A rental firm hires out rice-planting machines by the day to farmers with small flooded fields. Drivers are scarce in season, so it wants a ride-on transplanter that steers itself along planned rows, with or without a rider, and that a rider can also drive by hand. Hirers are untrained, hit banks and gateposts, and return machines caked in mud. The depot hoses them down, repairs them overnight and sends them out again by trailer. A machine works about eight hours a day in season. We expect to build 600 a year.

It must take the standard seedling mats that nurseries already grow.

We are a farm-machinery maker with cutting, forming, welding, machining, coating and assembly in house. Regular suppliers do castings, forgings, mouldings, gears, hydraulics and electronics.

| Need | Target |
|---|---|
| Rows | 6, at 300 mm |
| Seedling mats | 280 × 580 mm, 6 kg wet; 12 aboard |
| Hill spacing | 150–180 mm, the same at any speed |
| Planting depth | settable to 40 mm |
| Planting speed | at least 1.5 m/s |
| Firm ground below mud surface | 100–300 mm |
| Distance off planned line | at most 50 mm |
| Payload (rider, mats, fuel) | 200 kg |
| Empty mass | at most 1,000 kg |
| Length × width × height | at most 3,600 × 2,500 × 2,100 mm |
| Turning circle, outer wheel | at most 6.5 m |
| Clearance under raised planting gear | at least 400 mm |
| Trailer ramp, laden | climb and hold 15° |
| Air temperature | up to 40 °C |
| Driverless safety | stop short of a person first seen 3 m ahead |
| Knocked or worn outer parts | exchanged with hand tools |
| Build cost | at most €12,000 |

## Design

**What mud and ramp ask of the drive**

At the limits the machine weighs 1,200 kg, or 11.8 kN. I take mud drag as 30% of that, 3.5 kN. The ramp asks 11.8 × sin 15° = 3.1 kN, so mud governs.

At 1.68 m/s, mud takes 5.9 kW at the wheels, or about 9 kW through a hydrostatic drive and gears. Planting can take 2.8 kW, or about 4 kW through the same drive, and the service pump 3.4 kW (14.4 l/min at 140 bar). These peaks seldom coincide, so I take a 16 kW diesel; when they do, they add up to 16.4 kW, and the controller must slow the travel. A battery loses on mass: eight hours at half load is 64 kWh, about 430 kg at 150 Wh/kg.

A hydrostatic transmission gives stepless speed and reverse from one lever, which an actuator can move. Its motor gives 52 N·m. The gears reduce by 60/18 × 72/18 × 40/12 = 44.4. At 90% efficiency and a 325 mm wheel radius, that is 6.4 kN of pull.

**Keeping the axles out of the mud**

A straight axle at wheel height would put a 95 mm radius bevel case within 230 mm of the firm ground, too low for 300 mm of mud. I therefore raise the cross shafts to 640 mm in front and 460 mm behind, and drop the drive beside each wheel. The lowest point between the wheel legs is then the rear bevel case, at about 345 mm. The rear final drives hang to about 185 mm and run in mud, so their hubs have lip seals.

In front, a shaft passes down inside the hollow kingpin to a 12:40 bevel pair in the knuckle. Behind, the propeller shaft runs fast and lightly loaded, and the reduction comes at the axle.

The wheel shaft's worst case is one wheel carrying half the machine and gripping at 0.8: 5.9 kN × 0.8 × 0.325 m = 1,530 N·m. In 28.6 mm hexagon bar that is about 350 MPa of shear. Drawn C45 of this size can yield near 240 MPa in shear, so this shaft is 42CrMo4, quenched and tempered to yield near 430. The 22.2 mm front half and leg shafts see 223 MPa, too near the limit for their C45, so they must change to 42CrMo4 too. Hexagon bar needs no splines or keyways, and the drive-line gears on it have hexagon bores.

**Spacing that does not depend on speed**

Electric motors on the rotors would need several drives and tight synchronising. I take planting power from the travel gearbox instead. The take-off turns 13.3 times per wheel turn, and two 13:19 chain stages bring the rotors to 6.24 turns. With two claws a rotor and a rolling circumference of 2,042 mm, hills fall 164 mm apart at any speed.

A clutch limits the take-off to 40 N·m, about 14 N·m at each of six rotors. It also protects the chains when a claw meets a stone.

**Picking and placing a seedling**

The claw must enter the mat at a flat angle and the soil steeply. Oval planetary gears do this but need special cutters. I use round module 2 gears. A pin 16 mm from each planet's centre runs in a slot of an arm shaft offset by 9 mm. It swings the arm by up to asin(9/16) = 34° about a mean dip of 36°, giving 70° in the soil. A cam draws back a push rod, and its spring throws the seedling block off.

The platform shuttles 280 mm, one mat width, moving 15 mm per pick against a 16 mm claw. At each end, star wheels of 32 mm radius turn 25° and feed the mats 14 mm. The return stop is part of the adjustable guide rail, so feed follows bite.

**Carrying the planting unit over a bank**

A single arm would tilt the claws by the full 51° of lift. Four 600 mm links in a near parallelogram tilt the unit only about 10°. The lower pins rise 600 × (sin 31° + sin 20°) = 514 mm.

The unit with mats is about 242 kg, or 2.4 kN. The 40 mm cylinder gives 17.6 kN at 140 bar. Its worst leverage, near the top, is about 3.5:1, leaving 5 kN at the pins.

Three floats follow the mud. The middle one's angle sets the lift and so the depth. A 1,500 N actuator, 392 mm above the roll pivot, levels the unit with 588 N·m. Mats at the end of the shuttle stroke ask 72 kg × 9.81 × 0.14 m = 99 N·m, and the platform that moves with them adds perhaps half as much.

**Steering by hand or by computer**

Two wheels in mud need an estimated 400 N·m at the kingpins, about 290 N·m at the pitman shaft. A column servo of 38 N·m through 7.5:1 gives 285 N·m, not quite enough. A 60 cm³ booster at 70 bar adds 67 N·m at the column, for 790 N·m in all. The servo can be driven back, so the rider simply turns the wheel.

The 32 mm pinion sees 105 N·m / 0.016 m = 6.6 kN at its teeth. Three 9.5 mm sector plates keep its root stress near 390 MPa; one plate would treble it. The plates are laser-cut and hobbed as a stack.

**Frame and panels at 600 a year**

The frame is sawn and bent tube with laser-cut plate, welded in a jig and powder-coated. Its rails are 50.8 × 76.2 × 3 mm. The lifted unit, 2.4 kN about 0.9 m behind the hitch pivots, puts about 2.1 kN·m into the pair; doubled for bumps, that is 140 MPa in each rail, against 235 MPa yield. Fatigue at the welds isn't in that sum and must be worked out before release. Where bolts clamp a rail, welded sleeves stop the walls from collapsing.

Gear and chain cases are A356 gravity die castings with 2° draft and machined seats. Sand castings would need more machining, and pressure dies cost too much for these numbers. To serve the cost target, one angle box is used four times, one chain-case half mates with its own copy, and one 18-tooth pinion serves three places.

Bonnet panels have screw bosses, and some have slots, so they are injection-moulded in ASA. The bumper, console and seat box are plain shells and are vacuum-formed, with cheaper tools. The hollow floats and tank are rotationally moulded in HDPE.

**Stopping with nobody aboard**

Key, stop buttons and radio receiver sit in one series loop to the main relay. Opening it stops the engine and applies the spring brake. At 300 N·m through 13.3:1, the brake can hold 12.3 kN at the tyres, more than the machine's weight, so grip sets the stop. At 0.6 grip that takes 0.24 m from full speed, plus delay.

The radar looks through the plastic bumper, and the satellite antenna sits under the plastic bonnet. Most cables to the front run under the right rail and the battery's leads under the left, on hooks. The planting unit's cable crosses the hitch beside the upper links, with slack at the pivots.

**Building and servicing**

The frame comes first, then the complete drive line from below, engine, steering, hitch, electrics and decks. Panels follow. The planting unit is built and timed on a bench, then fitted before the wheels. The bonnet top's ball studs pull out of rubber grommets by hand, for oil, coolant and air filter.

**Check against the brief**

- Rows: met, six at 300 mm.
- Mats: missed until the rear rail and the hoops' rear legs move, then to be tested with twelve aboard. Two end to end overhang each lane by about 110 mm, and at full lift that overhang just meets the rear rail. With the unit at its lowest and rolled, it can also catch a rear hoop's leg. Partly used mats clear both. Fresh ones must too, so the hoops' rear legs and the rail have to move forward, by an amount still to be worked out over the whole lift and roll.
- Hill spacing: 164 mm as geared; to be tested, since slip above 8% takes it below 150 mm. There is only one ratio, a saving that limits hirers. If slip proves higher, or the buyer wants a setting, which is still to be asked, it needs exchangeable sprockets.
- Depth: to be tested. The claws reach 45 mm below a level float, but a few millimetres less in the shallowest mud, where the lowered hitch pitches the unit forward.
- Speed: 1.68 m/s as geared; to be tested in mud.
- Firm ground: met; floats reach down to about 80 mm above it, and the middle clears 345 mm.
- Line keeping: to be tested.
- Payload: to be tested as a whole; the platform is sized for 72 kg. Mats and 18 kg of fuel leave 110 kg for the rider, or 1,080 N, but the seat is sized for 1,000 N and must be worked out again.
- Eight-hour day: not shown on one tank; 64 kWh at 270 g/kWh takes about 21 litres, but over 3 of the tank's 22 lie below its outlet, so it must grow or be refilled.
- Mass: budget 830 kg, though the pieces add up nearer 890 kg; to be weighed.
- Size: met, about 3,200 × 2,200 × 1,880 mm, or about 2,250 mm wide with the unit fully rolled.
- Turning circle: met, 2 × (1.2 / sin 28° + 0.19) = 5.5 m. Entering the adjacent pass still takes one reverse, which is barred without a rider until the rear radar is proven.
- Raised clearance: met only with the roll centred, as the controller sets it when lifting: about 450 mm under the claws. Left fully rolled, one end hangs about 100 mm lower and misses the target, so the lift must wait until the roll is centred.
- Ramp: 6.4 kN of pull and 12.3 kN of brake suffice for 3.1 kN; tipping backwards is to be tested.
- Heat: to be tested. Oil losses of 3.2 kW over 65 W/K put the oil nearly 50 K above the air, close to 90 °C on the hottest day. The transmission maker's limit is still to be asked; if it is lower, the cooler must grow.
- Driverless stop: to be tested. The radar sees only ahead, so reversing without a rider is the weakest point. A second radar must watch behind and open the same stop loop, from a spot that the raised planting unit does not block; until it is proven, the controller must refuse to reverse without a rider. A radar blocked by mud on the bumper must open the loop too. The model that follows still lacks the rear radar, the shifted rear rail and hoop legs, the bolted outer parts and the stronger front shafts; all four hold up its release.
- Hand-tool exchange: missed in part. Claws, floats, wheels, panels and front hoops unbolt. Rear hoops, the rail between them, steps, the front marker rod and the mats' feed track, which juts out farthest on the right, are welded. They must bolt on, as the front hoops do; that adds some mass and cost, and the rear hoops' joints have still to be sized.
- Cost: not costed. Shared castings and gears, round planetary gears, sawn shafts and formed shells serve it.

design.py (build123d, millimetres) builds the pieces and their assembly, and ends with product, the parts list, where each made piece names the folder of its shop programs. Its other words: bodies: what moves as one, the first standing still; joins: how the copies of a body hold; joints: a tree, each at 0 in the pose drawn; stops: copies that meet at the end of a range; loops: pins that close a linkage; couples: gears, screws, belts and cables; followers: pushed along until they touch; rolls: how it runs on the floor; springs: their two ends; cables: drawn only; order: each copy with the way it comes from, and how far; show: about six seconds of the product at work; along: threaded on before the wire is fixed; digs: goes into the ground; carries: the load of its use; yearly: how many are made in a year; spec: the ratings, loads, sizes and flows of such a product; drives: what moves each axis; tools: tool points with their payload; tolerances: datums, sizes and fits that matter, by piece. Part 1 of 7:

FILE: design.py
"""Autonomous ride-on rice transplanter, six rows. x runs rearward from the front axle, the left side is -y."""

import functools
import math
from collections import defaultdict, namedtuple
from contextlib import contextmanager

from build123d import *


# ---------------------------------------------------------------- stock
T1, T2, T3, T5, T6, T8, T10, T13 = 1.21, 1.9, 3.04, 4.76, 6.35, 7.94, 9.53, 12.7  # sheet and plate
INCH = 25.4
SQUARE_S, SQUARE_M, SQUARE_L = INCH, 1.25 * INCH, 2 * INCH  # square tube
TUBE_S, TUBE_M, TUBE_L, TUBE_XL = 0.875 * INCH, INCH, 1.25 * INCH, 1.5 * INCH  # round tube
PIPE = 2.375 * INCH  # axle tubes and wheel rims
HEX_S, HEX_L = 0.875 * INCH, 1.125 * INCH  # hexagon shafts, across flats
HEX_PLAY, TIGHT, LEAD_IN = 0.1, 0.02, 0.6  # in a broached hexagon; k6 in a bearing; the chamfer of a seat
REAMED_UNDER, GROUND_UNDER = 0.03, 0.02  # holes into which a dowel is pressed
PITCH = {3: 0.5, 4: 0.7, 5: 0.8, 6: 1, 8: 1.25, 10: 1.5, 12: 1.75, 16: 1.5}  # metric coarse; M16 is fine
CLEAR = {3: 3.4, 4: 4.5, 5: 5.5, 6: 6.6, 8: 9, 10: 11, 12: 13.5}
TAP_DRILL = {3: 2.5, 4: 3.3, 5: 4.2, 6: 5, 8: 6.8, 10: 8.5, 12: 10.2, 16: 14.5}
TAPPER, TAPPER_PILOT, SHEET_PILOT, TAPPER_CLEAR = 4.8, 3.8, 4, 5.5  # tapping screws of panels and decks
RIVET_HEAD = 6.2  # flush rivets of the lanes

# ---------------------------------------------------------------- wheels and frame
WHEEL_R, TYRE_W, TRACK, WHEELBASE = 325, 88, 1200, 1200
RIM_R, SPOKES, LUGS = 272, 10, 20
HUB_BOLTS, HUB_CIRCLE = 6, 150
RAIL_Y, RAIL_W, RAIL_H, RAIL_Z = 290, 2 * INCH, 3 * INCH, 740
RAIL_FRONT, RAIL_REAR = -720, 1280
RAIL_TOP, RAIL_IN, RAIL_OUT = RAIL_Z + RAIL_H, RAIL_Y - RAIL_W / 2, RAIL_Y + RAIL_W / 2
DECK_Z = RAIL_TOP + SQUARE_M  # underside of the deck plates
SIDE_Y, SIDE_KNEE, SIDE_ANGLE, SIDE_FRONT, SIDE_REAR = 1015, -262, 41, -640, 400  # the tube along the deck's edge
SIDE_Z = RAIL_TOP - TUBE_XL / 2
OUTRIGGER_X, STAND_TUBE_X, DECK_TUBES_X, UNDER_SEAT_X, SEAT_TUBE_X = -580, -330, (-110, 210, 365), 495, 670
DECK_FRONT, DECK_REAR, DECK_IN, DECK_EDGE, DECK_LIP = -650, 382, 300, 13, 24
REAR_DECK_Z, REAR_DECK_Y, REAR_DECK_FRONT, REAR_DECK_REAR, RISER_ANGLE = 1127, 995, 522, 1220, 67
UPPER_Z = REAR_DECK_Z - SQUARE_L / 2  # the cross tubes under the rear deck
UPPER_TUBES_X, BEARERS_Y, BEARER_L = (760, 960, 1185), (300, 440, 660, 880), 205
RISER_Y, RISER_Z = 965, REAR_DECK_Z - SQUARE_L - TUBE_L / 2
CRADLE_Y, CRADLE_Z, CRADLE_FRONT, ENGINE_TUBES_X = 270, 545, -755, (-640, -420)
STEP_Y, STEP_Z = 975, 572
HOOP_W, HOOP_TOP, HOOP_R = 410, 1668, 100
REAR_HOOP = [(235, SIDE_Z), (490, SIDE_Z), (618, 995), (668, 1868), (1200, 1868), (1200, RISER_Z), (1040, RISER_Z)]
REAR_HOOP_Y, HOOP_STAY_X = SIDE_Y + (TUBE_XL + TUBE_M) / 2, 1070
GUARD_X, GUARD_Z, GUARD_FOOT = 1275, 1738, 1395

# ---------------------------------------------------------------- bonnet: u along its seam, which climbs rearward, w square to it
BROW, SEAM_ANGLE, SKIN, PANEL_GAP = (-890, 0, 1108), 13, 3.6, 1.5
PLAN = [(-10, 0), (6, 100), (60, 198), (128, 256), (250, 285), (500, 298), (760, 296), (900, 290)]  # (u, y) at the seam
WAIST = [(6, 0, 1), (-170, 3, 1), (-480, 16, 0.93)]  # w, set-back of the nose, share of the width
BAND_LEAN = 24  # the band above the seam leans in
CROWN = [(-40, 24, 4, 45, 3), (60, 64, 20, 60, 5), (200, 104, 26, 80, 12), (400, 136, 32, 105, 20), (600, 138, 32, 120, 22), (860, 92, 20, 130, 18)]  # u, crown, edge, ridge half-width, ridge height
LID_REAR = [(765, 0), (765, 190), (795, 262), (795, 340)]  # (u, y)
CHEEK_REAR = [(-128, 851), (-128, 965), (-72, 1130), (-64, 1232), (-130, 1284)]  # (x, z)
NOSE_EDGE = [(-778, 1140), (-716, 1052), (-782, 1000), (-784, 965), (-738, 852)]  # (x, z)
NOSE_NOTCH = (140, 112, 872)  # half-widths at the foot and the top, height
VENT = [(-636, 1115), (-470, 1186), (-212, 1206), (-222, 920), (-588, 890)]  # (x, z)
VENT_SLOT, VENT_PITCH, VENT_BORDER, VENT_RIBS_X, VENT_RIB = 15, 19, 13, (-530, -430, -330), 5
CAGE_WINDOW = [(-556, 902), (-556, 942), (-590, 950), (-610, 1040), (-610, 1072), (-586, 1082), (-586, 1126), (-484, 1170), (-322, 1170), (-322, 921)]  # (x, z): inside the radiator's seal and the vent's duct
LAMPS = [(140, -62, 72), (212, -58, 58)]  # y, w, diameter
BEZEL, NOSE_PLATE = [(88, -8), (246, -8), (261, -88), (205, -116), (98, -126)], [(76, -40), (84, -126)]  # (y, w): a bead frames each pair of lamps, and another the field between them
BEAD_W, BEAD_H = 4, 2
CAGE_Y, CAGE_W, CAGE_NOSE, CAGE_FRONT, CAGE_REAR = RAIL_IN - T10 - T2, 35, 42, 215, 690  # the steel cage that carries the panels
CAGE_FEET_X, CAGE_BOLT_Z, ANTENNA_U, ANTENNA_BOLTS = (-500, -250), 785, 560, 100
LID_BOSSES, LID_LIFT = [(270, 232), (674, 236)], 5  # (u, y); their feet above the cage
CHEEK_BOSSES = [(-630, 885), (-662, 1110), (-222, 885), (-226, 1234)]  # (x, z)
VENT_BOSSES = [(-575, 925), (-605, 1095), (-245, 945), (-238, 1178)]
NOSE_BOSSES = [(70, -125), (70, -215)]  # (y, w)
CONSOLE = [(-178, 851), (-72, 857), (36, 1165), (36, 1268), (-72, 1340), (-178, 1372)]  # (x, z)
CONSOLE_HALF, CONSOLE_DRAFT, CONSOLE_SHOULDER = 263, 4.5, [(-178, 118, 1372), (-178, 263, 1284), (36, 246, 1228)]
BUMPER_PLAN = [(-848, 0), (-842, 150), (-813, 371), (-755, 590), (-672, 745), (-640, 795)]
BUMPER_FOOT, BUMPER_RAKE, BUMPER_REAR, BUMPER_END = 696, 26, -662, 745
SEAT_BOX_X, SEAT_BOX_L, SEAT_BOX_W, SEAT_BOX_Z, SEAT_BOX_TOP = 420, 540, 540, DECK_Z + T2 + 1, 1090
SEAT_Z, SEAT_REAR, SEAT_LEAN, SEAT_W, CUSHION_L, BACK_H = 1135, 655, 12, 440, 435, 345

# ---------------------------------------------------------------- drive line
PORT_D, PORT_SQUARE, PORT_THREAD, FLANGE_D, FLANGE_T, SPIGOT = 72, 72, 17, 120, 10, 4  # the face by which cases and tubes join
PORT_DOWELS, PORT_DOWEL_D, PORT_DOWEL_L = [(0, -48), (0, 48)], 12, 28  # they keep a wheel's leg from swinging about its axle tube: 13.5 kN each in a full stop
BOX, TEE, BOX_BACK, DOWEL_BACK, BOX_W = 75, 65, 52, 58, 100  # mitre boxes: centre to a port of the angle box and of the tee, to a closed side, to the side behind a dowel; thickness
BEVEL_BEARING_W, SHIM, END_FLOAT = 27, 1, 0.1  # each bevel gear of the wheel drive runs in a double-row bearing; a shim pack as drawn, and the float that it leaves a shaft
MITRE_BACK, MITRE_SOCKET = 44, 24  # from the apex to the bearing, and to the floor of the hexagon socket
AXLE_Z, KINGPIN_Y, KNUCKLE_PAD = 640, 455, 118
PINION_SEAT, PINION_PASSAGE, PINION_COLLAR = KNUCKLE_PAD - SPIGOT - BEVEL_BEARING_W, 64, 44  # from the apex to the shoulder for the bevel pinion's bearing; its bore; the pinion's abutment
CASE_RIM, CASE_DEEP, COVER_T = 50, 100, 10  # knuckle and final drive: rim outboard of the kingpin, depth, cover
MODULE, PINION, IDLE_GEAR, BULL_GEAR = 3, 18, 60, 72
BEVEL_MODULE, MITRE, BEVEL_PINION, CROWN_WHEEL = 4, 16, 12, 40
GEARBOX_W, GEARBOX_IN = 70, 47  # from the joint to the ports' faces, and to the bosses inside
FINAL_RISE = MODULE * (PINION + BULL_GEAR) / 2
COUNTER_X = -FINAL_RISE
INPUT_X, OUTPUT_X = COUNTER_X - MODULE * (PINION + IDLE_GEAR) / 2, FINAL_RISE
SIDE_BOX_Y = GEARBOX_W + BOX
REAR_SHAFT_Z = WHEEL_R + FINAL_RISE
PROP_SLOPE = math.degrees(math.atan2(AXLE_Z - REAR_SHAFT_Z, WHEELBASE - OUTPUT_X))
PROP_L = math.hypot(AXLE_Z - REAR_SHAFT_Z, WHEELBASE - OUTPUT_X)
CRANK, PUMP_RISE, PULLEY_Y, PULLEY_W, SMALL_PULLEY, LARGE_PULLEY = (-530, 760), 80, -208, 32, 120, 160
MOUNT_Y, MOUNT_H = 120, 30
STAY_X, STAY_Y, STAY_H = (-385, -305), -172, 20  # the stay between engine and transmission takes the belt's pull
JOCKEY, JOCKEY_D, TENSIONER = (-405, 690), 120, (-335, 690)  # (x, z) of the roller on the belt's slack side, and of its pivot
LEVER_Y, LEVER_Z, LEVER_L, LEVER_REACH, LEVER_SWING = 112, 764, 70, 255, 20
BRAKE_L, BRAKE_LEVER_Y = 65, 139
PEDAL_X, PEDAL_Y, PEDAL_Z, PEDAL_L, PEDAL_LEAN, PEDAL_D = 0, 360, RAIL_TOP + TUBE_M / 2, 170, 25, 0.75 * INCH

# ---------------------------------------------------------------- steering; s runs along the column, from the wheel's centre
WHEEL_Z, COLUMN_LEAN, STEERING_WHEEL_D, LOCK = 1495, 18, 380, 378
COLUMN_PIN_S = -375
TOP_SHELF_S, MID_SHELF_S, LOW_SHELF_S, FOOT_SHELF_S = -230, -532, -610, -1032  # their upper faces
STAND_LEFT, STAND_RIGHT, STAND_FRONT, STAND_REAR = -70, 190, -125, 45
SERVO_MODULE, SERVO_TEETH, SECTOR_MODULE, SECTOR_PINION, SECTOR_TEETH = 2, 40, 2, 16, 120
SERVO_X, SECTOR_Y = -SERVO_MODULE * SERVO_TEETH, SECTOR_MODULE * (SECTOR_PINION + SECTOR_TEETH) / 2
PITMAN_BALLS, ARM_L, ARM_OUT = {-1: (128, 40), 1: (127, -56)}, 175, 70  # the tie rods cross: at full lock the inner wheel stands at 42 degrees, the outer at 28

# ---------------------------------------------------------------- hitch
HITCH_X, HITCH_Z, LINK_GAP, LINK_L, LIFT = 815, 724, 205, 600, (-11, 40)
LINK_SLOPES = (-9, -12)  # lower and upper links: the mast leans back from the rear rail as it rises
LINK_BRACES = ((280, 470), (130, 400))  # along the lower and upper links: two close each pair into a frame, clear of the cylinder and its hoses
TOWER_Y, TOWER_BEAM_X, TOWER_BEAM_Z, LINK_Y, HITCH_PIN = 80, 725, RAIL_TOP + SQUARE_M, 66, 20
TOWER_PINS = [(HITCH_X, HITCH_Z), (HITCH_X, HITCH_Z + LINK_GAP)]
MAST_PINS = [(x + LINK_L * math.cos(math.radians(a)), z + LINK_L * math.sin(math.radians(a))) for (x, z), a in zip(TOWER_PINS, LINK_SLOPES)]
MAST_BACK, ROLL_Z, ROLL_FRONT, ROLL_REAR, ROLL, LEVELLER_Z, LEVELLER_REACH = 1438, 368, 1382, 1557, 8, 760, 360

# ---------------------------------------------------------------- planting unit; t runs up the platform, d is square to it
ROWS, ROW, SHUTTLE, SHUTTLE_LEAD = 6, 300, 140, 14
BEAM_X, BEAM_L, UPRIGHT_Y = 1570, 1560, 690
CROSS_SHAFT, CHAIN_SLOPE, DROP_SLOPE, CHAIN_W = (1750, 265), 20, 116, 30
CHAIN_C, DROP_C = 352, 428.2  # for chains of 90 and 106 pitches, with slack for fitting
CHAIN_PITCH, DRIVER, DRIVEN = 9.525, 13, 19  # chain 06B
CASES_Y, DROP_Y, FEED_Y = (-2 * ROW, 0, 2 * ROW), 85, 200
ROTOR_MODULE, ROTOR_TEETH, ROTOR_RIM, ROTOR_DEEP, ROTOR_POSE = 2, 25, 72, 46, 55
ROTOR_R = 2 * ROTOR_MODULE * ROTOR_TEETH
ARM_OFFSET, DRIVE_PIN_R = 9, 16  # a pin of each round planet runs in a slot of the offset arm shaft, and swings the arm as oval gears do
ARM_R = ROTOR_R + ARM_OFFSET
CLAW_L, CLAW_DIP, CLAW_W, CLAW_LAND, CLAW_BEVEL = 165, 36, 16, 0.4, 20  # the mean dip: 30 degrees at the mat, 70 in the soil
PUSH_STROKE = 16
PLATFORM_FOOT, PLATFORM_SLOPE, LANE_L, LANE_TOP = (1890, 365), 57, 900, 1060
SLATS_T, GUIDES_T, GUIDE_D, GUIDE_BAR, GUARD_BAR = (106, 420, 860), (130, 680), -55, 0.75 * INCH, (300, 62)
MAT_FOOT, LANE_FOOT, GATE_T, GATE_W, BITE_SETTING = 14, 42, 66, 22, 4  # the claws cross the mat's root layer at t = 28 and take 14 of it, more or less by the rail's setting
SIDE_FOOT, SADDLE_Y, LEDGE_GAP = [(100, 92), (66, 34), (56, 1)], 530, 1.5  # (t, d): the sides end above the arms' sweep; saddles bear on the guide bars just inside the bushes' travel; lanes above ledges
STAR_T, STAR_D, STAR_R, STAR_TEETH, STAR_Y, FEED_SWING = 210, -24, 32, 16, 70, 25  # the star wheels feed the mats by 14 at each end of the stroke
FLOAT_Z, FLOAT_DROOP, FLOAT_SWING = 168, 4, 10  # the claws reach 45 below a level float, whose nose can fall 24 and rise 36; the lift holds the middle float at the angle that gives the set depth
FLOAT_PIVOT, FLOAT_STOP = (1945, 240), (1665, 300)  # (x, z): a float turns on a pin near the claws, and a second pin ends its nose's travel
TRAY_X, TRAY_L, TRAY_W = 450, 420, 330

# ---------------------------------------------------------------- materials and finishes
STEEL, STRONG, GEAR_STEEL, SHAFT_STEEL = "mild steel S235", "structural steel S355", "case-hardening steel 16MnCr5", "steel C45"
CASTING, ALU_SHEET, ALLOY = "aluminium A356", "aluminium 5052-H32", "alloy steel 42CrMo4"
BLACK, LIME, GREY, DARK = "#1c1d21 paint", "#b6dc2c paint", "#a9a9b2 paint", "#34363b paint"
LIME_PLASTIC, GREY_PLASTIC, BLACK_PLASTIC = "#b6dc2c plastic", "#a9a9b2 plastic", "#1e1f24 plastic"

X, Y, Z = Vector(1, 0, 0), Vector(0, 1, 0), Vector(0, 0, 1)
SIDES = (-1, 1)
sin, cos, tan = (lambda a, f=f: f(math.radians(a)) for f in (math.sin, math.cos, math.tan))


def at(origin, z=Z, x=None):
    """A place with its own z axis and, if given, x axis."""
    z = Vector(z).normalized()
    x = Vector(x) if x is not None else X if abs(z.X) < 0.9 else Y
    return Location(Plane(Vector(origin), x_dir=x - z * x.dot(z), z_dir=z))


def upright(y):
    """The place of a plate that is drawn in (x, z) and whose +y face lies at y."""
    return at((0, y, 0), -Y, X)


def point(place, *p):
    return (place * Location(Vector(*p))).position


def way(place, v):
    return point(place, v) - place.position


def polar(r, angle):
    return r * cos(angle), r * sin(angle)


COLUMN = at((0, 0, WHEEL_Z), (sin(COLUMN_LEAN), 0, cos(COLUMN_LEAN)))
PLATFORM = at((PLATFORM_FOOT[0], 0, PLATFORM_FOOT[1]), (sin(PLATFORM_SLOPE), 0, cos(PLATFORM_SLOPE)), (-cos(PLATFORM_SLOPE), 0, sin(PLATFORM_SLOPE)))
BONNET = at(BROW, (-sin(SEAM_ANGLE), 0, cos(SEAM_ANGLE)))
BUMPER = at((BUMPER_PLAN[0][0], 0, BUMPER_FOOT), (-sin(BUMPER_RAKE), 0, cos(BUMPER_RAKE)))

# ================================================================ the list of pieces
PIECES, MAKERS = {}, {}


def made(name, material, finish, **more):
    def enter(maker):
        PIECES[name] = {"folder": maker.__name__[5:], "material": material, "finish": finish, **more}
        MAKERS[name] = functools.cache(maker)
        return MAKERS[name]
    return enter


def bought(name, sold_as, material=None, finish=None, grams=None, **more):
    def enter(maker):
        PIECES[name] = {k: v for k, v in {"bought": sold_as, "material": material, "finish": finish, "grams": grams, **more}.items() if v is not None}
        MAKERS[name] = functools.cache(maker)
        return MAKERS[name]
    return enter


# ================================================================ features
Bore = namedtuple("Bore", "at way d depth kind through", defaults=("drill", True))  # kind: drill, ream, grind, tap, sink, seat or pocket
Slot = namedtuple("Slot", "a b way w depth")  # milled, between the centres a and b
Flap = namedtuple("Flap", "a b face angle radius flaps", defaults=(None, ()))  # it lies to the left of a-b; face: an outline, or a plain length


def machined(blank, bores=(), slots=(), **how):
    """The blank with its holes; a seat has a lead-in, and a blind thread its core hole three pitches deeper."""
    with BuildPart() as piece:
        add(blank)
        tools = []
        for b in bores:
            start = Vector(b.at)
            tools.append(Solid.make_cylinder(b.d / 2, b.depth, Plane(start, z_dir=b.way)))
            if b.kind == "seat":
                tools.append(Solid.make_cone(b.d / 2 + LEAD_IN, b.d / 2 - LEAD_IN, 2 * LEAD_IN, Plane(start, z_dir=b.way)))
            if b.kind == "tap" and not b.through:
                tools.append(Solid.make_cylinder(TAP_DRILL[b.d] / 2, 3 * PITCH[b.d], Plane(start + Vector(b.way) * b.depth, z_dir=b.way)))
            if b.kind == "sink":
                tools.append(Solid.make_cone(RIVET_HEAD / 2, 0, RIVET_HEAD / 2, Plane(start, z_dir=b.way)))
        if tools:
            add(tools, mode=Mode.SUBTRACT)
        for slot in slots:
            a, b = Vector(slot.a), Vector(slot.b)
            with BuildSketch(Plane((a + b) / 2, x_dir=b - a, z_dir=slot.way)):
                SlotCenterToCenter((b - a).length, slot.w)
            extrude(amount=slot.depth, mode=Mode.SUBTRACT)
    part = piece.part
    part.how = {**getattr(blank, "how", {}), "blank": blank, "bores": list(bores), "slots": list(slots), **how}
    return part


def down(points, z, d, depth, kind="drill", through=True):
    """Holes that go down from the face at z."""
    return [Bore((x, y, z), -Z, d, depth, kind, through) for x, y in points]


def outline(corners, radius=0, holes=(), slots=(), windows=()):
    """A flat face: a polygon with rounded corners, less holes (x, y, d), slots (x, y, length, width, angle) and windows (corners, radius)."""
    with BuildSketch() as flat:
        area = sum(a[0] * b[1] - a[1] * b[0] for a, b in zip(corners, [*corners[1:], corners[0]]))
        Polygon(*(corners if area > 0 else corners[::-1]), align=None)
        if radius:
            fillet(flat.vertices(), radius)
        for x, y, d in holes:
            with Locations((x, y)):
                Circle(d / 2, mode=Mode.SUBTRACT)
        for x, y, length, width, angle in slots:
            with Locations((x, y)):
                SlotOverall(length, width, rotation=angle, mode=Mode.SUBTRACT)
        for window in windows:
            add(outline(*window), mode=Mode.SUBTRACT)
    return flat.sketch.face()


def rect(x0, y0, x1, y1):
    return [(x0, y0), (x1, y0), (x1, y1), (x0, y1)]


def round_holes(points, d):
    return [(x, y, d) for x, y in points]


def mirrored(half):
    """A whole outline from the points of its +y half."""
    return [(x, -y) for x, y in half[::-1] if y] + list(half)


def hull(circles):
    """The face that a band round circles (x, y, r) encloses; they are listed anticlockwise, and one that presses from outside has a negative r."""
    spans = []
    for (x0, y0, r0), (x1, y1, r1) in zip(circles, [*circles[1:], circles[0]]):
        turn = math.degrees(math.atan2(y1 - y0, x1 - x0) - math.acos((r0 - r1) / math.hypot(x1 - x0, y1 - y0)))
        spans.append((Vector(x0, y0) + polar(r0, turn), Vector(x1, y1) + polar(r1, turn), turn))
    with BuildSketch() as flat:
        with BuildLine():
            for (x, y, r), before, span in zip(circles, [spans[-1], *spans], spans):
                ThreePointArc(before[1], Vector(x, y) + polar(r, before[2] + (span[2] - before[2]) % math.copysign(360, r) / 2), span[0])
                Line(span[0], span[1])
        make_face()
    return flat.sketch.face()


def flap_face(flap):
    return flap.face if isinstance(flap.face, Face) else outline(rect(0, 0, math.dist(flap.a, flap.b), flap.face))


def flap_root(flap):
    return at(flap.a, Z, Vector(flap.b) - Vector(flap.a))


def flap_place(flap, t):
    """Where a flap lies after its bend."""
    centre = t + (flap.radius or t) if flap.angle > 0 else -(flap.radius or t)
    return flap_root(flap) * Pos(0, 0, centre) * Rot(flap.angle, 0, 0) * Pos(0, 0, -centre)


def plate(face, t, flaps=(), bores=()):
    """Sheet metal: a face of thickness t on z = 0, with its flaps."""
    with BuildPart() as sheet:
        extrude(face, amount=t, dir=Z)
        for flap in flaps:
            root, centre = flap_root(flap), t + (flap.radius or t) if flap.angle > 0 else -(flap.radius or t)
            edge = root * Plane.XZ.location * outline(rect(0, 0, math.dist(flap.a, flap.b), t))
            revolve(edge, Axis(point(root, 0, 0, centre), way(root, X if flap.angle > 0 else -X)), abs(flap.angle))
            add(flap_place(flap, t) * plate(flap_face(flap), t, flap.flaps))
    return machined(sheet.part, bores, face=face, t=t, flaps=flaps)


def square_tube(w, h, wall, length, bores=()):
    """Along z from 0; w along x."""
    with BuildPart() as tube:
        with BuildSketch():
            RectangleRounded(w, h, 1.5 * wall)
            RectangleRounded(w - 2 * wall, h - 2 * wall, 0.5 * wall, mode=Mode.SUBTRACT)
        extrude(amount=length)
    return machined(tube.part, bores, section={"type": "box", "w": w, "h": h, "wall": wall, "r": 1.5 * wall}, length=length)


def round_bar(d, length, wall=0, bores=()):
    with BuildPart() as bar:
        with BuildSketch():
            Circle(d / 2)
            if wall:
                Circle(d / 2 - wall, mode=Mode.SUBTRACT)
        extrude(amount=length)
    return machined(bar.part, bores, section={"type": "tube", "d": d, "wall": wall} if wall else {"type": "round", "d": d}, length=length)


def end_threads(length, d, depth):
    return [Bore((0, 0, 0), Z, d, depth, "tap", False), Bore((0, 0, length), -Z, d, depth, "tap", False)]


def hexagon(flats, z0, z1):
    with BuildPart() as bar:
        with BuildSketch(Plane.XY.offset(z0)):
            RegularPolygon(flats / 2, 6, major_radius=False)
        extrude(amount=z1 - z0)
    return bar.part


def hex_bar(flats, length, bores=()):
    return machined(hexagon(flats, 0, length), bores, section={"type": "hex", "af": flats}, length=length)


def bent(corners, d, wall, radius, bores=()):
    """Tube or rod through corners, with one bend radius."""
    corners = [Vector(c) for c in corners]
    with BuildPart() as tube:
        with BuildLine() as path:
            FilletPolyline(*corners, radius=radius)
        with BuildSketch(Plane(corners[0], z_dir=corners[1] - corners[0])):
            Circle(d / 2)
            if wall:
                Circle(d / 2 - wall, mode=Mode.SUBTRACT)
        sweep(path=path.wire())
    return machined(tube.part, bores, corners=corners, d=d, wall=wall, radius=radius)


def across(centre, direction, size, d):
    """A hole right through something of that size."""
    return Bore(Vector(centre) - Vector(direction) * (size / 2), Vector(direction), d, size)


def revolved(profile):
    """A solid of revolution about z through (r, z)."""
    with BuildPart() as piece:
        with BuildSketch(Plane.XZ):
            add(outline(profile))
        revolve(axis=Axis.Z)
    return piece.part


def stepped(steps, edge, sign):
    """(r, z) along diameters (d, from, to), with a chamfer on each free edge."""
    points = []
    for k, (d, z0, z1) in enumerate(steps):
        r = d / 2
        free = [not 0 <= j < len(steps) or sign * (d - steps[j][0]) > 3 * edge for j in (k - 1, k + 1)]
        points += [(r - sign * edge, z0), (r, z0 + edge)] if free[0] and d and edge else [(r, z0)]
        points += [(r, z1 - edge), (r - sign * edge, z1)] if free[1] and d and edge else [(r, z1)]
    return points


def turned(outer, inner=(), edge=0.5, bores=(), flats=None, key=None):
    """A turned piece from its outer steps (d, from, to) or points (r, z), and its inner steps; flats, key: a hexagon, or a keyway (width, reach), broached through it."""
    z0, z1 = outer[0][1], outer[-1][-1]
    outside = stepped(outer, edge, 1) if len(outer[0]) == 3 else list(outer)
    inner = [(round(flats - 0.7, 1), z0, z1)] if flats and not inner else inner
    inside = stepped(inner, 0 if flats else edge, -1) if inner else []
    with BuildPart() as piece:
        add(revolved(outside + (inside[::-1] or [(0, z1), (0, z0)])))
        if flats:
            add(hexagon(flats + HEX_PLAY, z0, z1), mode=Mode.SUBTRACT)
        if key:
            add(block(0, key[1], -key[0] / 2, key[0] / 2, z0, z1), mode=Mode.SUBTRACT)
    return machined(piece.part, bores, outside=outside, inside=inside, flats=flats, key=key)


def block(x0, x1, y0, y1, z0, z1, radius=0, along=Axis.Z):
    with BuildPart() as box:
        with Locations(((x0 + x1) / 2, (y0 + y1) / 2, (z0 + z1) / 2)):
            Box(abs(x1 - x0), abs(y1 - y0), abs(z1 - z0))
        if radius:
            fillet(box.edges().filter_by(along), radius)
    return box.part


def rod(start, direction, d, length):
    return Solid.make_cylinder(d / 2, length, Plane(Vector(start), z_dir=direction))


def cone(start, direction, d, length, draft=2):
    return Solid.make_cone(d / 2, d / 2 - length * tan(draft), length, Plane(Vector(start), z_dir=direction))


def prism(corners, place, z0, z1, radius=0):
    with BuildPart() as solid:
        extrude(place * Pos(0, 0, z0) * outline(corners, radius), amount=z1 - z0, dir=way(place, Z))
    return solid.part


# ================================================================ bonnet, console, bumper and seat
IN_BONNET = BONNET.inverse()
SIDE_VIEW = IN_BONNET * upright(0)  # (x, z) as seen from the left, in the bonnet's own frame
FAR = 400


def on_bonnet(x, z, y=0):
    return point(IN_BONNET, x, y, z)


def plan_wire(w, inset, back=0, share=1):
    """The bonnet's outline at height w, drawn in by inset; the nose has a crease down its middle."""
    given = [Vector(u + back, y * share, w) for u, y in PLAN]
    half = []
    for k, p in enumerate(given):
        along = (given[min(k + 1, len(given) - 1)] - given[max(k - 1, 0)]).normalized()
        half.append(p + (Vector(along.Y, -along.X, 0) if 0 < k < len(given) - 1 else -Y if k else X) * inset)
    other = [Vector(p.X, -p.Y, w) for p in half]
    knots = [0]
    for a, b in zip(PLAN, PLAN[1:]):
        knots.append(knots[-1] + math.dist(a, b))
    return Wire([Edge.make_spline(half, parameters=knots), Edge.make_line(half[-1], other[-1]), Edge.make_spline(other, parameters=knots)])


@functools.cache
def waist_body(inset):
    """All of the bonnet below its seam."""
    return Solid.make_loft([plan_wire(w + inset * (1 if w > 0 else -1), inset, back, share) for w, back, share in WAIST])


@functools.cache
def lid_body(inset):
    """All of the bonnet above its seam: a crown with a raised middle, inside a leaning band."""
    sections = []
    for u, top, edge, ridge, step in CROWN:
        p = lambda y, w: Vector(u, y, w - 1.06 * inset)
        shoulder, foot, wide = top - ridge / 14, top - ridge / 14 - step, 330
        edges = [Edge.make_three_point_arc(p(-ridge, shoulder), p(0, top), p(ridge, shoulder)), Edge.make_line(p(-wide, -60), p(wide, -60))]
        for s in SIDES:
            edges += [Edge.make_line(p(s * ridge, shoulder), p(s * (ridge + 36), foot)), Edge.make_line(p(s * wide, edge), p(s * wide, -60)),
                      Edge.make_three_point_arc(p(s * (ridge + 36), foot), p(s * (ridge + 36 + wide) / 2, foot - 0.34 * (foot - edge) + 1), p(s * wide, edge))]
        sections.append(Wire(edges))
    low, high = -2 - inset, 150
    band = Solid.make_loft([plan_wire(w, inset / cos(BAND_LEAN) + w * tan(BAND_LEAN) * (0.75 if w > 0 else 1)) for w in (low, high)], ruled=True)
    return (Solid.make_loft(sections) & band).solid()


def panel(body, region, windows, feet, direction, ribs=(), beads=()):
    """A moulded panel: the skin of a body within a region, less its windows, with a screw boss from the skin to each foot."""
    outer, inner = body(0), body(SKIN)
    with BuildPart() as skin:
        add(outer)
        for bead in beads:
            add(bead & body(-BEAD_H))
        add(region, mode=Mode.INTERSECT)
        if windows:
            add(windows, mode=Mode.SUBTRACT)
    bosses, pins = [(rib & body(SKIN / 2)).solid() for rib in ribs], []
    for foot in feet:
        reach = min((p - foot).dot(direction) for f in inner.faces() for p, _ in f.find_intersection_points(Axis(foot, direction)) if (p - foot).dot(direction) > 0)
        bosses.append((cone(foot, direction, 9, reach + 12, -1) & body(SKIN / 2)).solid())
        pins.append(cone(foot, direction, TAPPER_PILOT, reach + 0.3, 0.6))
    with BuildPart() as moulding:
        add(skin.part)
        add(inner, mode=Mode.SUBTRACT)
        add(bosses)
        add(pins, mode=Mode.SUBTRACT)
    part = moulding.part
    part.how = {"outer": outer, "inner": inner, "skin": skin.part, "bosses": bosses, "pins": pins}
    return part


def lid_feet():
    return [Vector(u, s * y, CAGE_W + T2 + LID_LIFT) for u, y in LID_BOSSES for s in SIDES]


def side_feet(places, s):
    return [on_bonnet(x, z, s * (CAGE_Y + T2)) for x, z in places]


def nose_feet():
    return [Vector(CAGE_NOSE - T2, s * y, w) for y, w in NOSE_BOSSES for s in SIDES]


def nose_region(gap):
    """The black front: it ends in a zigzag on each cheek, and leaves a lime step at its foot."""
    wide, narrow, top = NOSE_NOTCH
    foot = NOSE_EDGE[-1][1]
    with BuildPart() as region:
        add(prism([(-1000, 1200), (NOSE_EDGE[0][0] - 42 + gap, 1200), *[(x + gap, z) for x, z in NOSE_EDGE[:-1]], (NOSE_EDGE[-1][0] + gap, foot - gap), (-1000, foot - gap)], SIDE_VIEW, -FAR, FAR))
        add(prism([(-wide + gap, foot - 5), (wide - gap, foot - 5), (narrow - gap, top - gap), (-narrow + gap, top - gap)], IN_BONNET * at((0, 0, 0), X, Y), -1010, -600), mode=Mode.SUBTRACT)
    return region.part


def vent_region(gap, s):
    with BuildPart() as region:
        with BuildSketch():
            add(outline(VENT, 14))
            if gap:
                offset(amount=gap)
        extrude(amount=-s * FAR)
    return SIDE_VIEW * region.part


def cheek(s):
    edge = [(-1000, RAIL_TOP + 5), (DECK_FRONT - 30, RAIL_TOP + 5), (DECK_FRONT - 10, CHEEK_REAR[0][1]), *CHEEK_REAR, (-130, 1400), (-1000, 1400)]
    region = prism(edge, SIDE_VIEW, *sorted((-s * PANEL_GAP / 2, -s * FAR))) & block(-100, 1000, -FAR - 1, FAR + 1, -600, -PANEL_GAP)
    return panel(waist_body, region, [nose_region(PANEL_GAP), vent_region(PANEL_GAP, s)], side_feet(CHEEK_BOSSES, s), Y * s)


def vent_row(z):
    """From where to where a row of slots runs, inside the border and clear of the screw bosses."""
    front, rear = -math.inf, math.inf
    for (x0, z0), (x1, z1) in zip(VENT, [*VENT[1:], VENT[0]]):
        limits = [x0 + ((level - z0) * (x1 - x0) + VENT_BORDER * math.hypot(x1 - x0, z1 - z0)) / (z1 - z0) for level in (z, z + VENT_SLOT)]
        front, rear = (max(front, *limits), rear) if z1 > z0 else (front, min(rear, *limits))
    for x, level in VENT_BOSSES:
        if z - 9 < level < z + VENT_SLOT + 9:
            front, rear = (max(front, x + 10), rear) if x < VENT_RIBS_X[0] else (front, min(rear, x - 10))
    return round(front), round(rear)


def vent_duct(s):
    """A wall round the slots, from the vent's back to the cage: the fan draws outside air only."""
    with BuildPart() as duct:
        for insets, mode in (((6, 5), Mode.ADD), ((8, 9), Mode.SUBTRACT)):
            for inset, y in zip(insets, (CAGE_Y + T2, CAGE_Y + T2 + 70)):
                with BuildSketch(Plane.XY.offset(-s * y)):
                    add(outline(VENT, 14))
                    offset(amount=-inset)
            loft(ruled=True, mode=mode)
    return SIDE_VIEW * duct.part


def vent(s):
    slots = []
    for z in range(VENT[-1][1] + VENT_PITCH, VENT[2][1] - VENT_BORDER - VENT_SLOT, VENT_PITCH):
        front, rear = vent_row(z)
        for x0, x1 in zip([front, *(x + VENT_RIB for x in VENT_RIBS_X)], [*VENT_RIBS_X, rear]):
            if min(x1, rear) - max(x0, front) > 20:
                slots.append(prism(rect(max(x0, front), z, min(x1, rear), z + VENT_SLOT), SIDE_VIEW, -FAR, FAR))
    return panel(waist_body, vent_region(0, s), slots, side_feet(VENT_BOSSES, s), Y * s, [vent_duct(s)] if s > 0 else [])


@made("Bonnet top", "ASA", LIME_PLASTIC)
def make_bonnet_top():
    return panel(lid_body, prism([(-100, -340), *mirrored(LID_REAR), (-100, 340)], Location(), 0, 200), [], lid_feet(), Z)


@made("Left cheek", "ASA", LIME_PLASTIC)
def make_left_cheek():
    return cheek(-1)


@made("Right cheek", "ASA", LIME_PLASTIC)
def make_right_cheek():
    return cheek(1)


@made("Left vent", "ASA", BLACK_PLASTIC)
def make_left_vent():
    return vent(-1)


@made("Right vent", "ASA", BLACK_PLASTIC)
def make_right_vent():
    return vent(1)


PANEL_DRAFT = 0.7
NOSE_TOP = Pos(PLAN[0][0], 0, -PANEL_GAP) * Rot(0, PANEL_DRAFT, 0)


def nose_bead(corners, view, depth):
    """A frame as seen from the front, with draft on both walls."""
    with BuildSketch() as field:
        add(outline(corners))
        offset(amount=-BEAD_W)
    with BuildPart() as frame:
        for face, grow, mode in ((outline(corners), 1, Mode.ADD), (field.sketch.face(), -1, Mode.SUBTRACT)):
            with BuildSketch():
                add(face)
            with BuildSketch(Plane.XY.offset(depth)):
                add(face)
                offset(amount=grow * depth * tan(PANEL_DRAFT), kind=Kind.INTERSECTION)
            loft(ruled=True, mode=mode)
    return view * frame.part


@made("Nose panel", "ASA", BLACK_PLASTIC)
def make_nose_panel():
    front_view = at((-15, 0, 0), X, Y)
    windows = [cone(point(front_view, s * y, w, 0), X, d + 5, 160, PANEL_DRAFT) for y, w, d in LAMPS for s in SIDES]
    for w in range(-222, -135, 17):
        windows += [Solid.extrude_taper(front_view * outline(rect(s * y0, w, s * y1, w + 8.5)), X * 125, PANEL_DRAFT) for s in SIDES for y0, y1 in ((8, 56), (84, 150), (162, 200))]
    beads = [nose_bead([(s * y, w) for y, w in BEZEL], front_view, 200) for s in SIDES] + [nose_bead([(s * y, w) for s in SIDES for y, w in NOSE_PLATE[::s]], front_view, 40)]
    return panel(waist_body, nose_region(0) & NOSE_TOP * block(-100, 400, -FAR - 1, FAR + 1, -400, 0), windows, nose_feet(), -X, beads=beads)


def console_body(inset, lead=0):
    """A crowned hood behind the bonnet; its underside falls back to leave room for the knees."""
    front, (a, b, c) = CONSOLE[0][0], map(Vector, CONSOLE_SHOULDER)
    walls = [(Vector(x0, 0, z0), Vector(z1 - z0, 0, x0 - x1)) for (x0, z0), (x1, z1) in zip(CONSOLE, CONSOLE[1:])]
    for p, n in ((Vector(front, CONSOLE_HALF, 0), Vector(sin(CONSOLE_DRAFT), cos(CONSOLE_DRAFT), 0)), (a, (c - a).cross(b - a))):
        walls += [(Vector(p.X, s * p.Y, p.Z), Vector(n.X, s * n.Y, n.Z)) for s in SIDES]
    with BuildPart() as hood:
        add(block(front - 30, 100, -FAR, FAR, 800, 1450))
        for p, n in walls:
            split(bisect_by=Plane(p - n.normalized() * inset, z_dir=n), keep=Keep.BOTTOM)
        fillet([e for e in hood.edges() if e.center().X > front - 29], 18 - inset)
        split(bisect_by=Plane.YZ.offset(front - lead))
    return hood.part


def bumper_body(inset, lead=0):
    """The front of the deck: its skirt is deepest in the middle."""
    top = RAIL_TOP + 3 - inset
    with BuildPart() as body:
        for z, back in ((BUMPER_FOOT - 40, -2), (top, 8)):
            with BuildSketch(Plane.XY.offset(z)):
                with BuildLine():
                    front = [(x + back + inset * (1 + 0.2 * abs(y / BUMPER_PLAN[-1][1]) ** 3), y) for x, y in mirrored(BUMPER_PLAN)]
                    Spline(*front)
                    Polyline(front[-1], (-480, front[-1][1] + 30), (-480, front[0][1] - 30), front[0])
                make_face()
        loft(ruled=True)
        fillet(body.edges().group_by(Axis.Z)[-1].sort_by(SortBy.LENGTH).filter_by(GeomType.LINE, reverse=True)[-1], 18 - inset)
    rear = point(BUMPER.inverse(), BUMPER_REAR, 0, RAIL_TOP + 3).X
    return (BUMPER.inverse() * body.part) & block(-60, rear + lead, -BUMPER_END - lead, BUMPER_END + lead, -lead, 300)


def seat_box_body(inset, lead=0):
    height, draft = SEAT_BOX_TOP - SEAT_BOX_Z, 9
    grow = lead * tan(draft) - inset / cos(draft)
    with BuildPart() as body:
        with BuildSketch(Plane.XY.offset(-lead)):
            RectangleRounded(SEAT_BOX_L + 2 * grow, SEAT_BOX_W + 2 * grow, 80 + grow)
        extrude(amount=height + lead - inset, taper=draft)
        fillet(body.edges().group_by(Axis.Z)[-1], 28 - inset)
    return body.part


def formed(body, bores=(), wall=3):
    """A vacuum-formed shell, open at its rim."""
    with BuildPart() as shell:
        add(body(0))
        add(body(wall, 8), mode=Mode.SUBTRACT)
    return machined(shell.part, bores, body=body, wall=wall)


BUMPER_SCREWS = [(-700, s * RAIL_Y) for s in SIDES]
SEAT_BOLTS = [(SEAT_BOX_X + a * 110, s * 140) for a in SIDES for s in SIDES]
DASH_X, DASH_SCREWS, FILLER, FILLER_Z, FUEL_LINE = CONSOLE[2][0], [(-30, 1205), (160, 1205)], (578, 390), 1000, (-88, 882)
STOP_BUTTON, FUEL_HOLE_X, GROMMET_HOLE = (DASH_X, -150, 1212), 180, 12
KEY_AT, HAND_LEVER_AT, REAR_STOP_X = (DASH_X, -102, 1212), (DASH_X, -204, 1212), 1100


@made("Console", "ASA", "#2c2e34 plastic")
def make_console():
    bores = [Bore(point(COLUMN, 0, 0, -120), -way(COLUMN, Z), 38, 70), *[Bore(spot, -X, 22.5, 6) for spot in (KEY_AT, STOP_BUTTON, HAND_LEVER_AT)], Bore(point(COLUMN, 0, -CONSOLE_HALF, COLUMN_PIN_S), Y, 14, 14)]
    bores += [Bore((DASH_X, y, z), -X, TAPPER_CLEAR, 6) for y, z in DASH_SCREWS]
    return formed(console_body, bores)


@made("Bumper", "ASA", GREY_PLASTIC)
def make_bumper():
    local = BUMPER.inverse()
    return formed(bumper_body, [Bore(point(local, x, y, RAIL_TOP + 3), way(local, -Z), TAPPER_CLEAR, 4) for x, y in BUMPER_SCREWS])


@made("Seat box", "ASA", GREY_PLASTIC)
def make_seat_box():
    top = SEAT_BOX_TOP - SEAT_BOX_Z
    return formed(seat_box_body, down([(x - SEAT_BOX_X, y) for x, y in SEAT_BOLTS], top, CLEAR[8], 4) + [Bore((FILLER[0] - SEAT_BOX_X, SEAT_BOX_W / 2 - 16, FILLER_Z - SEAT_BOX_Z), -Y, 36, 18)])


def pad(corners, radius, height, edge, hollows):
    """A foam pad with a flat back."""
    with BuildPart() as foam:
        extrude(outline(corners, radius), amount=height, taper=5)
        fillet(foam.edges().group_by(Axis.Z)[-1], edge)
        add(hollows, mode=Mode.SUBTRACT)
    return foam.part


def dish(x0, x1, half, z):
    """The hollow between a pad's side bolsters."""
    with BuildPart() as hollow:
        with BuildSketch(Plane.XY.offset(z)):
            add(outline(rect(x0, -half, x1, half), 45))
        extrude(amount=50, taper=-48)
        fillet(hollow.edges().group_by(Axis.Z)[0], 40)
    return hollow.part


@made("Seat cushion", "foam", "#202127 plastic")
def make_seat_cushion():
    return pad([(-CUSHION_L, -SEAT_W / 2 + 12), (0, -SEAT_W / 2), (0, SEAT_W / 2), (-CUSHION_L, SEAT_W / 2 - 12)], 70, 92, 34, [dish(-CUSHION_L - 60, -40, 135, 66)])


@made("Seat back", "foam", "#202127 plastic")
def make_seat_back():
    seams = [prism([(x - 2, 48), (x + 2, 48), (x + 10, 60), (x - 10, 60)], upright(0), -95, 95) for x in (95, 175)]
    return pad([(0, -SEAT_W / 2), (BACK_H, -SEAT_W / 2 + 50), (BACK_H, SEAT_W / 2 - 50), (0, SEAT_W / 2)], 85, 84, 32, [dish(-60, BACK_H + 70, 118, 56), *seams])


SEAT_SWITCH_X, SEAT_SWITCH_SCREWS = -170, [(0, -26), (0, 26)]
SEAT_FLAP = Flap((0, 150), (0, -150), outline([(0, 0), (300, 0), (280, 340), (20, 340)]), 90 - SEAT_LEAN, 20)


@made("Seat pan", STEEL, BLACK)
def make_seat_pan():
    with BuildSketch() as base:
        add(outline(rect(-CUSHION_L + 20, -180, -30, 180), 30))
        add(outline(rect(-40, -150, 0, 150)))
        with Locations((SEAT_SWITCH_X, 0)):
            Circle(15, mode=Mode.SUBTRACT)
    return plate(base.sketch.face(), T5, [SEAT_FLAP], down([(SEAT_SWITCH_X + x, y) for x, y in SEAT_SWITCH_SCREWS], T5, 4, T5, "tap"))


@made("Cage side", STEEL, BLACK)
def make_cage_side():  # it carries cheek and vent, and two tongues reach down beside the rail
    sill, (front, rear) = 858, [(p.X, p.Z) for p in (point(BONNET, u, 0, CAGE_W - T2) for u in (CAGE_FRONT, CAGE_REAR))]
    tongues = [(x + dx, z) for x in CAGE_FEET_X for dx, z in ((-20, sill), (-20, CAGE_BOLT_Z - 16), (20, CAGE_BOLT_Z - 16), (20, sill))]
    holes = round_holes(CHEEK_BOSSES + VENT_BOSSES, TAPPER_CLEAR) + round_holes([(x, CAGE_BOLT_Z) for x in CAGE_FEET_X], CLINCH_HOLE)
    return plate(outline([front, (-680, 1110), (-650, sill), *tongues, (-206, sill), (-206, 1240), rear], 2, holes, windows=[(CAGE_WINDOW, 8)]), T2)


CLINCH_HOLE, LAMP_SCREWS = 8.75, (45, -62)


@made("Cage top", STEEL, BLACK)
def make_cage_top():
    edge, nose, tongue = CAGE_Y - 2 * T2, CAGE_NOSE + T2, 100
    half = [(nose, tongue), (nose + 20, tongue), (CAGE_FRONT - 20, edge - 22), (CAGE_FRONT, edge - 22), (CAGE_FRONT, edge), (CAGE_REAR, edge), (CAGE_REAR, 185), (650, 185)]
    web = outline(mirrored(half), 0, round_holes([(p.X, p.Y) for p in lid_feet()], GROMMET_HOLE) + [(ANTENNA_U, y, d) for y, d in ((-ANTENNA_BOLTS / 2, CLEAR[5]), (0, 16), (ANTENNA_BOLTS / 2, CLEAR[5]))],
                  windows=[(rect(250, -175, 480, 175), 30)])
    spots = [(p.Y, p.Z) for p in nose_feet()] + [(s * LAMP_SCREWS[0], LAMP_SCREWS[1]) for s in SIDES]
    face = outline(rect(0, 0, 2 * tongue, 264), 0, round_holes([(tongue + y, CAGE_W - T2 - w) for y, w in spots], TAPPER_CLEAR), windows=[(rect(48, 159, 152, 244), 10)])
    return plate(web, T2, [Flap((CAGE_FRONT, edge), (CAGE_REAR, edge), 22, -90), Flap((CAGE_REAR, -edge), (CAGE_FRONT, -edge), 22, -90), Flap((nose, -tongue), (nose, tongue), face, -90)])


# ================================================================ frame, decks and hoops
WALL_S, WALL_L = 2, 3
SLEEVES = {6: (0.5 * INCH, 3, 13), 8: (0.625 * INCH, 3.5, 16), 12: (TUBE_S, 4.5, 22.5)}  # welded in where a bolt of that size clamps a tube: outside, wall, hole
HANGER_BOLTS = [(dx, RAIL_Z + RAIL_H / 2) for dx in (-45, 45)]
SIDE_WAY = Vector(cos(SIDE_ANGLE), sin(SIDE_ANGLE))  # along the slanted deck edge, on the +y side
SIDE_OUT = Vector(-sin(SIDE_ANGLE), cos(SIDE_ANGLE))
KNEE = Vector(SIDE_KNEE, SIDE_Y)
GUSSET_OUT = TUBE_XL / 2 + T10 + T8 + TUBE_L / 2  # from the side tube's axis to a hoop leg's
HOOP_REAR_LEG = KNEE + SIDE_OUT * GUSSET_OUT + SIDE_WAY * (GUSSET_OUT * tan(SIDE_ANGLE / 2))
HOOP_FRONT_LEG = HOOP_REAR_LEG - SIDE_WAY * HOOP_W
GUSSET = [(-12, -22), (104, -22), (104, 12), (36, 112), (-12, 112)]  # from the leg along the side tube, and up
GUSSET_BOLTS = [(34, 0), (86, 0), (34, 72)]
DECK_SCREWS = [(OUTRIGGER_X, 360), (OUTRIGGER_X, 680), (DECK_TUBES_X[0], 360), (DECK_TUBES_X[0], 930), (DECK_TUBES_X[2], 360), (DECK_TUBES_X[2], 900)]
MID_DECK_SCREWS = [(DECK_TUBES_X[0], 280), (SEAT_TUBE_X, 280)]
STRAP_SCREWS_X = (DECK_TUBES_X[1], SEAT_TUBE_X)
REAR_DECK_SCREWS = [(x, y) for x in UPPER_TUBES_X[::2] for y in (400, 900)]
REAR_TUBE_IN, REAR_SKIRT = 130, 48


def side_y(x):
    """Where the side tube's axis crosses x."""
    return min(SIDE_Y, SIDE_Y - (SIDE_KNEE - x) * tan(SIDE_ANGLE))

def deck_tube(size, wall, y0, y1, spots=()):
    """A cross tube from y0 to y1, with pilot holes in its top (local -y) for the deck screws."""
    return square_tube(size, size, wall, y1 - y0, [Bore((0, -size / 2, y - y0), Y, SHEET_PILOT, wall + 1) for y in spots])


def both(ys):
    return [s * y for y in ys for s in SIDES]


@made("Rail", STEEL, BLACK)
def make_rail():
    middle = RAIL_Z + RAIL_H / 2
    bores = [across((0, 0, x + dx - RAIL_FRONT), X, RAIL_W, SLEEVES[12][2]) for x in (0, WHEELBASE) for dx, _ in HANGER_BOLTS]
    bores += [across((0, CAGE_BOLT_Z - middle, x - RAIL_FRONT), X, RAIL_W, SLEEVES[6][2]) for x in CAGE_FEET_X]
    bores.append(Bore((0, RAIL_H / 2, BUMPER_SCREWS[0][0] - RAIL_FRONT), -Y, CLEAR[5], WALL_L))
    return square_tube(RAIL_W, RAIL_H, WALL_L, RAIL_REAR - RAIL_FRONT, bores)


@made("Front deck tube", STRONG, BLACK)
def make_front_deck_tube():
    return deck_tube(SQUARE_M, WALL_S, -SIDE_Y - 8, SIDE_Y + 8, both([y for x, y in DECK_SCREWS + MID_DECK_SCREWS if x == DECK_TUBES_X[0]]))


@made("Middle deck tube", STRONG, BLACK)
def make_middle_deck_tube():
    return deck_tube(SQUARE_M, WALL_S, -SIDE_Y - 8, SIDE_Y + 8, [0])


@made("Rear deck tube", STRONG, BLACK)
def make_rear_deck_tube():
    return deck_tube(SQUARE_M, WALL_S, -SIDE_Y - 8, SIDE_Y + 8, both([y for x, y in DECK_SCREWS if x == DECK_TUBES_X[2]]))


STAND_TUBE_Y, OUTRIGGER_Y = round(side_y(STAND_TUBE_X)) - 3, round(side_y(OUTRIGGER_X)) - 3


@made("Stand tube", STRONG, BLACK)
def make_stand_tube():
    return deck_tube(SQUARE_M, WALL_S, -STAND_TUBE_Y, STAND_TUBE_Y)


@made("Outrigger", STRONG, BLACK)
def make_outrigger():
    (_, inner), (_, outer) = DECK_SCREWS[:2]
    return deck_tube(SQUARE_M, WALL_S, inner + outer - OUTRIGGER_Y, OUTRIGGER_Y, [inner, outer])


@made("Seat tube", STRONG, BLACK)
def make_seat_tube():
    return deck_tube(SQUARE_M, WALL_S, -RAIL_OUT, RAIL_OUT, [0, *both([MID_DECK_SCREWS[1][1]])])


@made("Tower beam", STEEL, BLACK)
def make_tower_beam():
    return deck_tube(SQUARE_L, WALL_L, -RAIL_OUT, RAIL_OUT)


@made("Beam foot", STEEL, BLACK)
def make_beam_foot():  # it lifts the tower beam clear of the raised cardan shaft
    return square_tube(RAIL_W, SQUARE_M, WALL_L, SQUARE_L)


UPPER_TUBE_Y = RISER_Y + 20


@made("Upper front tube", STEEL, BLACK)
def make_upper_front_tube():
    return deck_tube(SQUARE_L, WALL_S, -UPPER_TUBE_Y, UPPER_TUBE_Y, both({y for _, y in REAR_DECK_SCREWS}))


@made("Upper middle tube", STEEL, BLACK)
def make_upper_middle_tube():
    return deck_tube(SQUARE_L, WALL_L, -UPPER_TUBE_Y, UPPER_TUBE_Y)


@made("Upper rear tube", STEEL, BLACK)
def make_upper_rear_tube():
    return deck_tube(SQUARE_L, WALL_S, REAR_TUBE_IN, UPPER_TUBE_Y, {y for _, y in REAR_DECK_SCREWS})


@made("Deck bearer", STEEL, BLACK)
def make_deck_bearer():  # under the front of the rear deck, where the driver steps up
    return square_tube(SQUARE_M, SQUARE_M, WALL_S, BEARER_L)


@made("Post", STEEL, BLACK)
def make_post():
    return square_tube(SQUARE_M, SQUARE_M, WALL_S, REAR_DECK_Z - SQUARE_L - RAIL_TOP)


@made("Engine tube", STEEL, BLACK)
def make_engine_tube():
    return square_tube(SQUARE_L, SQUARE_L, WALL_L, 2 * CRADLE_Y, [across((0, 0, CRADLE_Y + y), Y, SQUARE_L, SLEEVES[8][2]) for y in both([MOUNT_Y])])


def sleeve(bolt_d, length):
    d, wall, _ = SLEEVES[bolt_d]
    return round_bar(d, length, wall)


@made("Hanger sleeve", STRONG, BLACK)
def make_hanger_sleeve():
    return sleeve(12, RAIL_W)


@made("Cage sleeve", STRONG, BLACK)
def make_cage_sleeve():
    return sleeve(6, RAIL_W)


@made("Mount sleeve", STRONG, BLACK)
def make_mount_sleeve():
    return sleeve(8, SQUARE_L)


LOOM_HOOKS_X, LOOM_ROOM = (-90, 120, 260), 11.5


@made("Loom hook", STEEL, BLACK)
def make_loom_hook():  # it carries the cables under a rail
    d = INCH / 4
    outer, inner, low = RAIL_OUT + d / 2, RAIL_IN - 20, RAIL_Z - LOOM_ROOM - d / 2
    return bent([(0, outer, RAIL_Z + 35), (0, outer, low), (0, inner, low), (0, inner, RAIL_Z + 10)], d, 0, 10)


NOSE_BEAM_H = 4 * INCH


@made("Nose beam", STEEL, BLACK)
def make_nose_beam():
    return square_tube(SQUARE_L, NOSE_BEAM_H, WALL_L, 2 * CRADLE_Y)


RADAR_FACE, RADAR_SCREWS, HORN_DROP = at((-735, 130, 765), -X, -Y), [(-60, 0), (60, 0)], 68


@made("Radar bracket", STEEL, BLACK)
def make_radar_bracket():  # it stands on the nose beam, behind the bumper's skirt
    foot = CRADLE_Z + NOSE_BEAM_H - RADAR_FACE.position.Z
    return plate(outline([(-45, foot), (45, foot), (70, -30), (70, 30), (-70, 30), (-70, -30)], 3), T5, bores=down(RADAR_SCREWS, T5, 5, T5, "tap") + down([(0, -HORN_DROP)], T5, 6, T5, "tap"))


SILENCER_BOLTS, SILENCER_AT, EXHAUST_X = [(-620, 625), (-480, 625)], (-380, 690), -705  # (x, z); (y, z)
BELT_GUARD_BOLTS = [(-385, 662), (-294, 722)]


@made("Cradle plate", STEEL, BLACK)
def make_cradle_plate():
    corners = [(CRADLE_FRONT - 4, CRADLE_Z - 6), (-335, CRADLE_Z - 6), (-265, RAIL_Z), (-385, RAIL_Z), (-420, 655), (-655, 655), (-675, RAIL_Z), (RAIL_FRONT + 4, RAIL_Z), (CRADLE_FRONT - 4, 668)]
    return plate(outline(corners, 4, [(EXHAUST_X, SILENCER_AT[1], 44), (*TENSIONER, CLEAR[10])]), T8, bores=down(SILENCER_BOLTS + BELT_GUARD_BOLTS, T8, 8, T8, "tap"))


@made("Belt guard", STEEL, BLACK)
def make_belt_guard():  # it closes the belt and the pump pulley in below the rail
    front, knee, rear, sill, low, top, deep = -460, -300, -150, 645, 620, RAIL_Z - 2, 82
    face = outline([(front, top), (front, sill), (knee, sill), (knee, low), (rear, low), (rear, top)], 0, round_holes(BELT_GUARD_BOLTS, CLEAR[8]) + [(*TENSIONER, 24)])
    return plate(face, T2, [Flap((rear - 3, low), (knee, low), deep, -90), Flap((rear, top), (rear, low + 3), deep, -90)])


def gusset_feet():
    """For the front and the rear gusset on the +y side: the point on the side tube's axis beside the leg, the way its tail points, and outward."""
    return [(HOOP_FRONT_LEG - SIDE_OUT * GUSSET_OUT, -SIDE_WAY, SIDE_OUT), (HOOP_REAR_LEG - Y * GUSSET_OUT, X, Y)]


@made("Side tube", STRONG, BLACK)
def make_side_tube():
    return bent([(SIDE_FRONT - 10, side_y(SIDE_FRONT - 10), 0), KNEE, (SIDE_REAR, SIDE_Y, 0)], TUBE_XL, WALL_S, 2 * TUBE_XL)


@made("Riser tube", STEEL, BLACK)
def make_riser_tube():
    low = RAIL_TOP - TUBE_L / 2
    return bent([(345, 0, low), (425, 0, low), (425 + (RISER_Z - low) / tan(RISER_ANGLE), 0, RISER_Z), (REAR_DECK_REAR - 5, 0, RISER_Z)], TUBE_L, WALL_S, 2 * TUBE_L)


@made("Step", STEEL, BLACK)
def make_step():
    front, rear = DECK_TUBES_X[:2]
    return bent([(front, 0, RAIL_TOP), (front, 0, STEP_Z), (rear, 0, STEP_Z), (rear, 0, RAIL_TOP)], TUBE_S, WALL_S, 50)


TREAD_TEETH, TREAD_PITCH, TREAD_W, TREAD_LIP, TREAD_TOOTH = 10, 21, 30, 9, 4


@made("Step tread", STEEL, BLACK)
def make_step_tread():
    length, half = TREAD_TEETH * TREAD_PITCH, TREAD_W / 2
    teeth = [(length - (k + share) * TREAD_PITCH, TREAD_LIP + rise) for k in range(TREAD_TEETH) for share, rise in ((0, 0), (1 / 3, TREAD_TOOTH), (2 / 3, TREAD_TOOTH))]
    lip = outline([(0, 0), (length, 0), *teeth, (0, TREAD_LIP)])
    return plate(outline(rect(-length / 2, -half, length / 2, half)), T2, [Flap((-s * length / 2, s * half), (s * length / 2, s * half), lip, 90) for s in SIDES])


@made("Front hoop", STRONG, BLACK)
def make_front_hoop():
    foot = SIDE_Z - 15
    return bent([(0, 0, foot), (0, 0, HOOP_TOP), (HOOP_W, 0, HOOP_TOP), (HOOP_W, 0, foot)], TUBE_L, WALL_S, HOOP_R)


@made("Gusset", STRONG, BLACK)
def make_gusset():
    return plate(outline(GUSSET, 4, round_holes(GUSSET_BOLTS, CLEAR[8])), T8)


@made("Hoop bracket", STRONG, BLACK)
def make_hoop_bracket():  # it stands on the side tube, behind the gusset
    return plate(outline(GUSSET, 4), T10, bores=down(GUSSET_BOLTS, T10, 8, T10, "tap"))
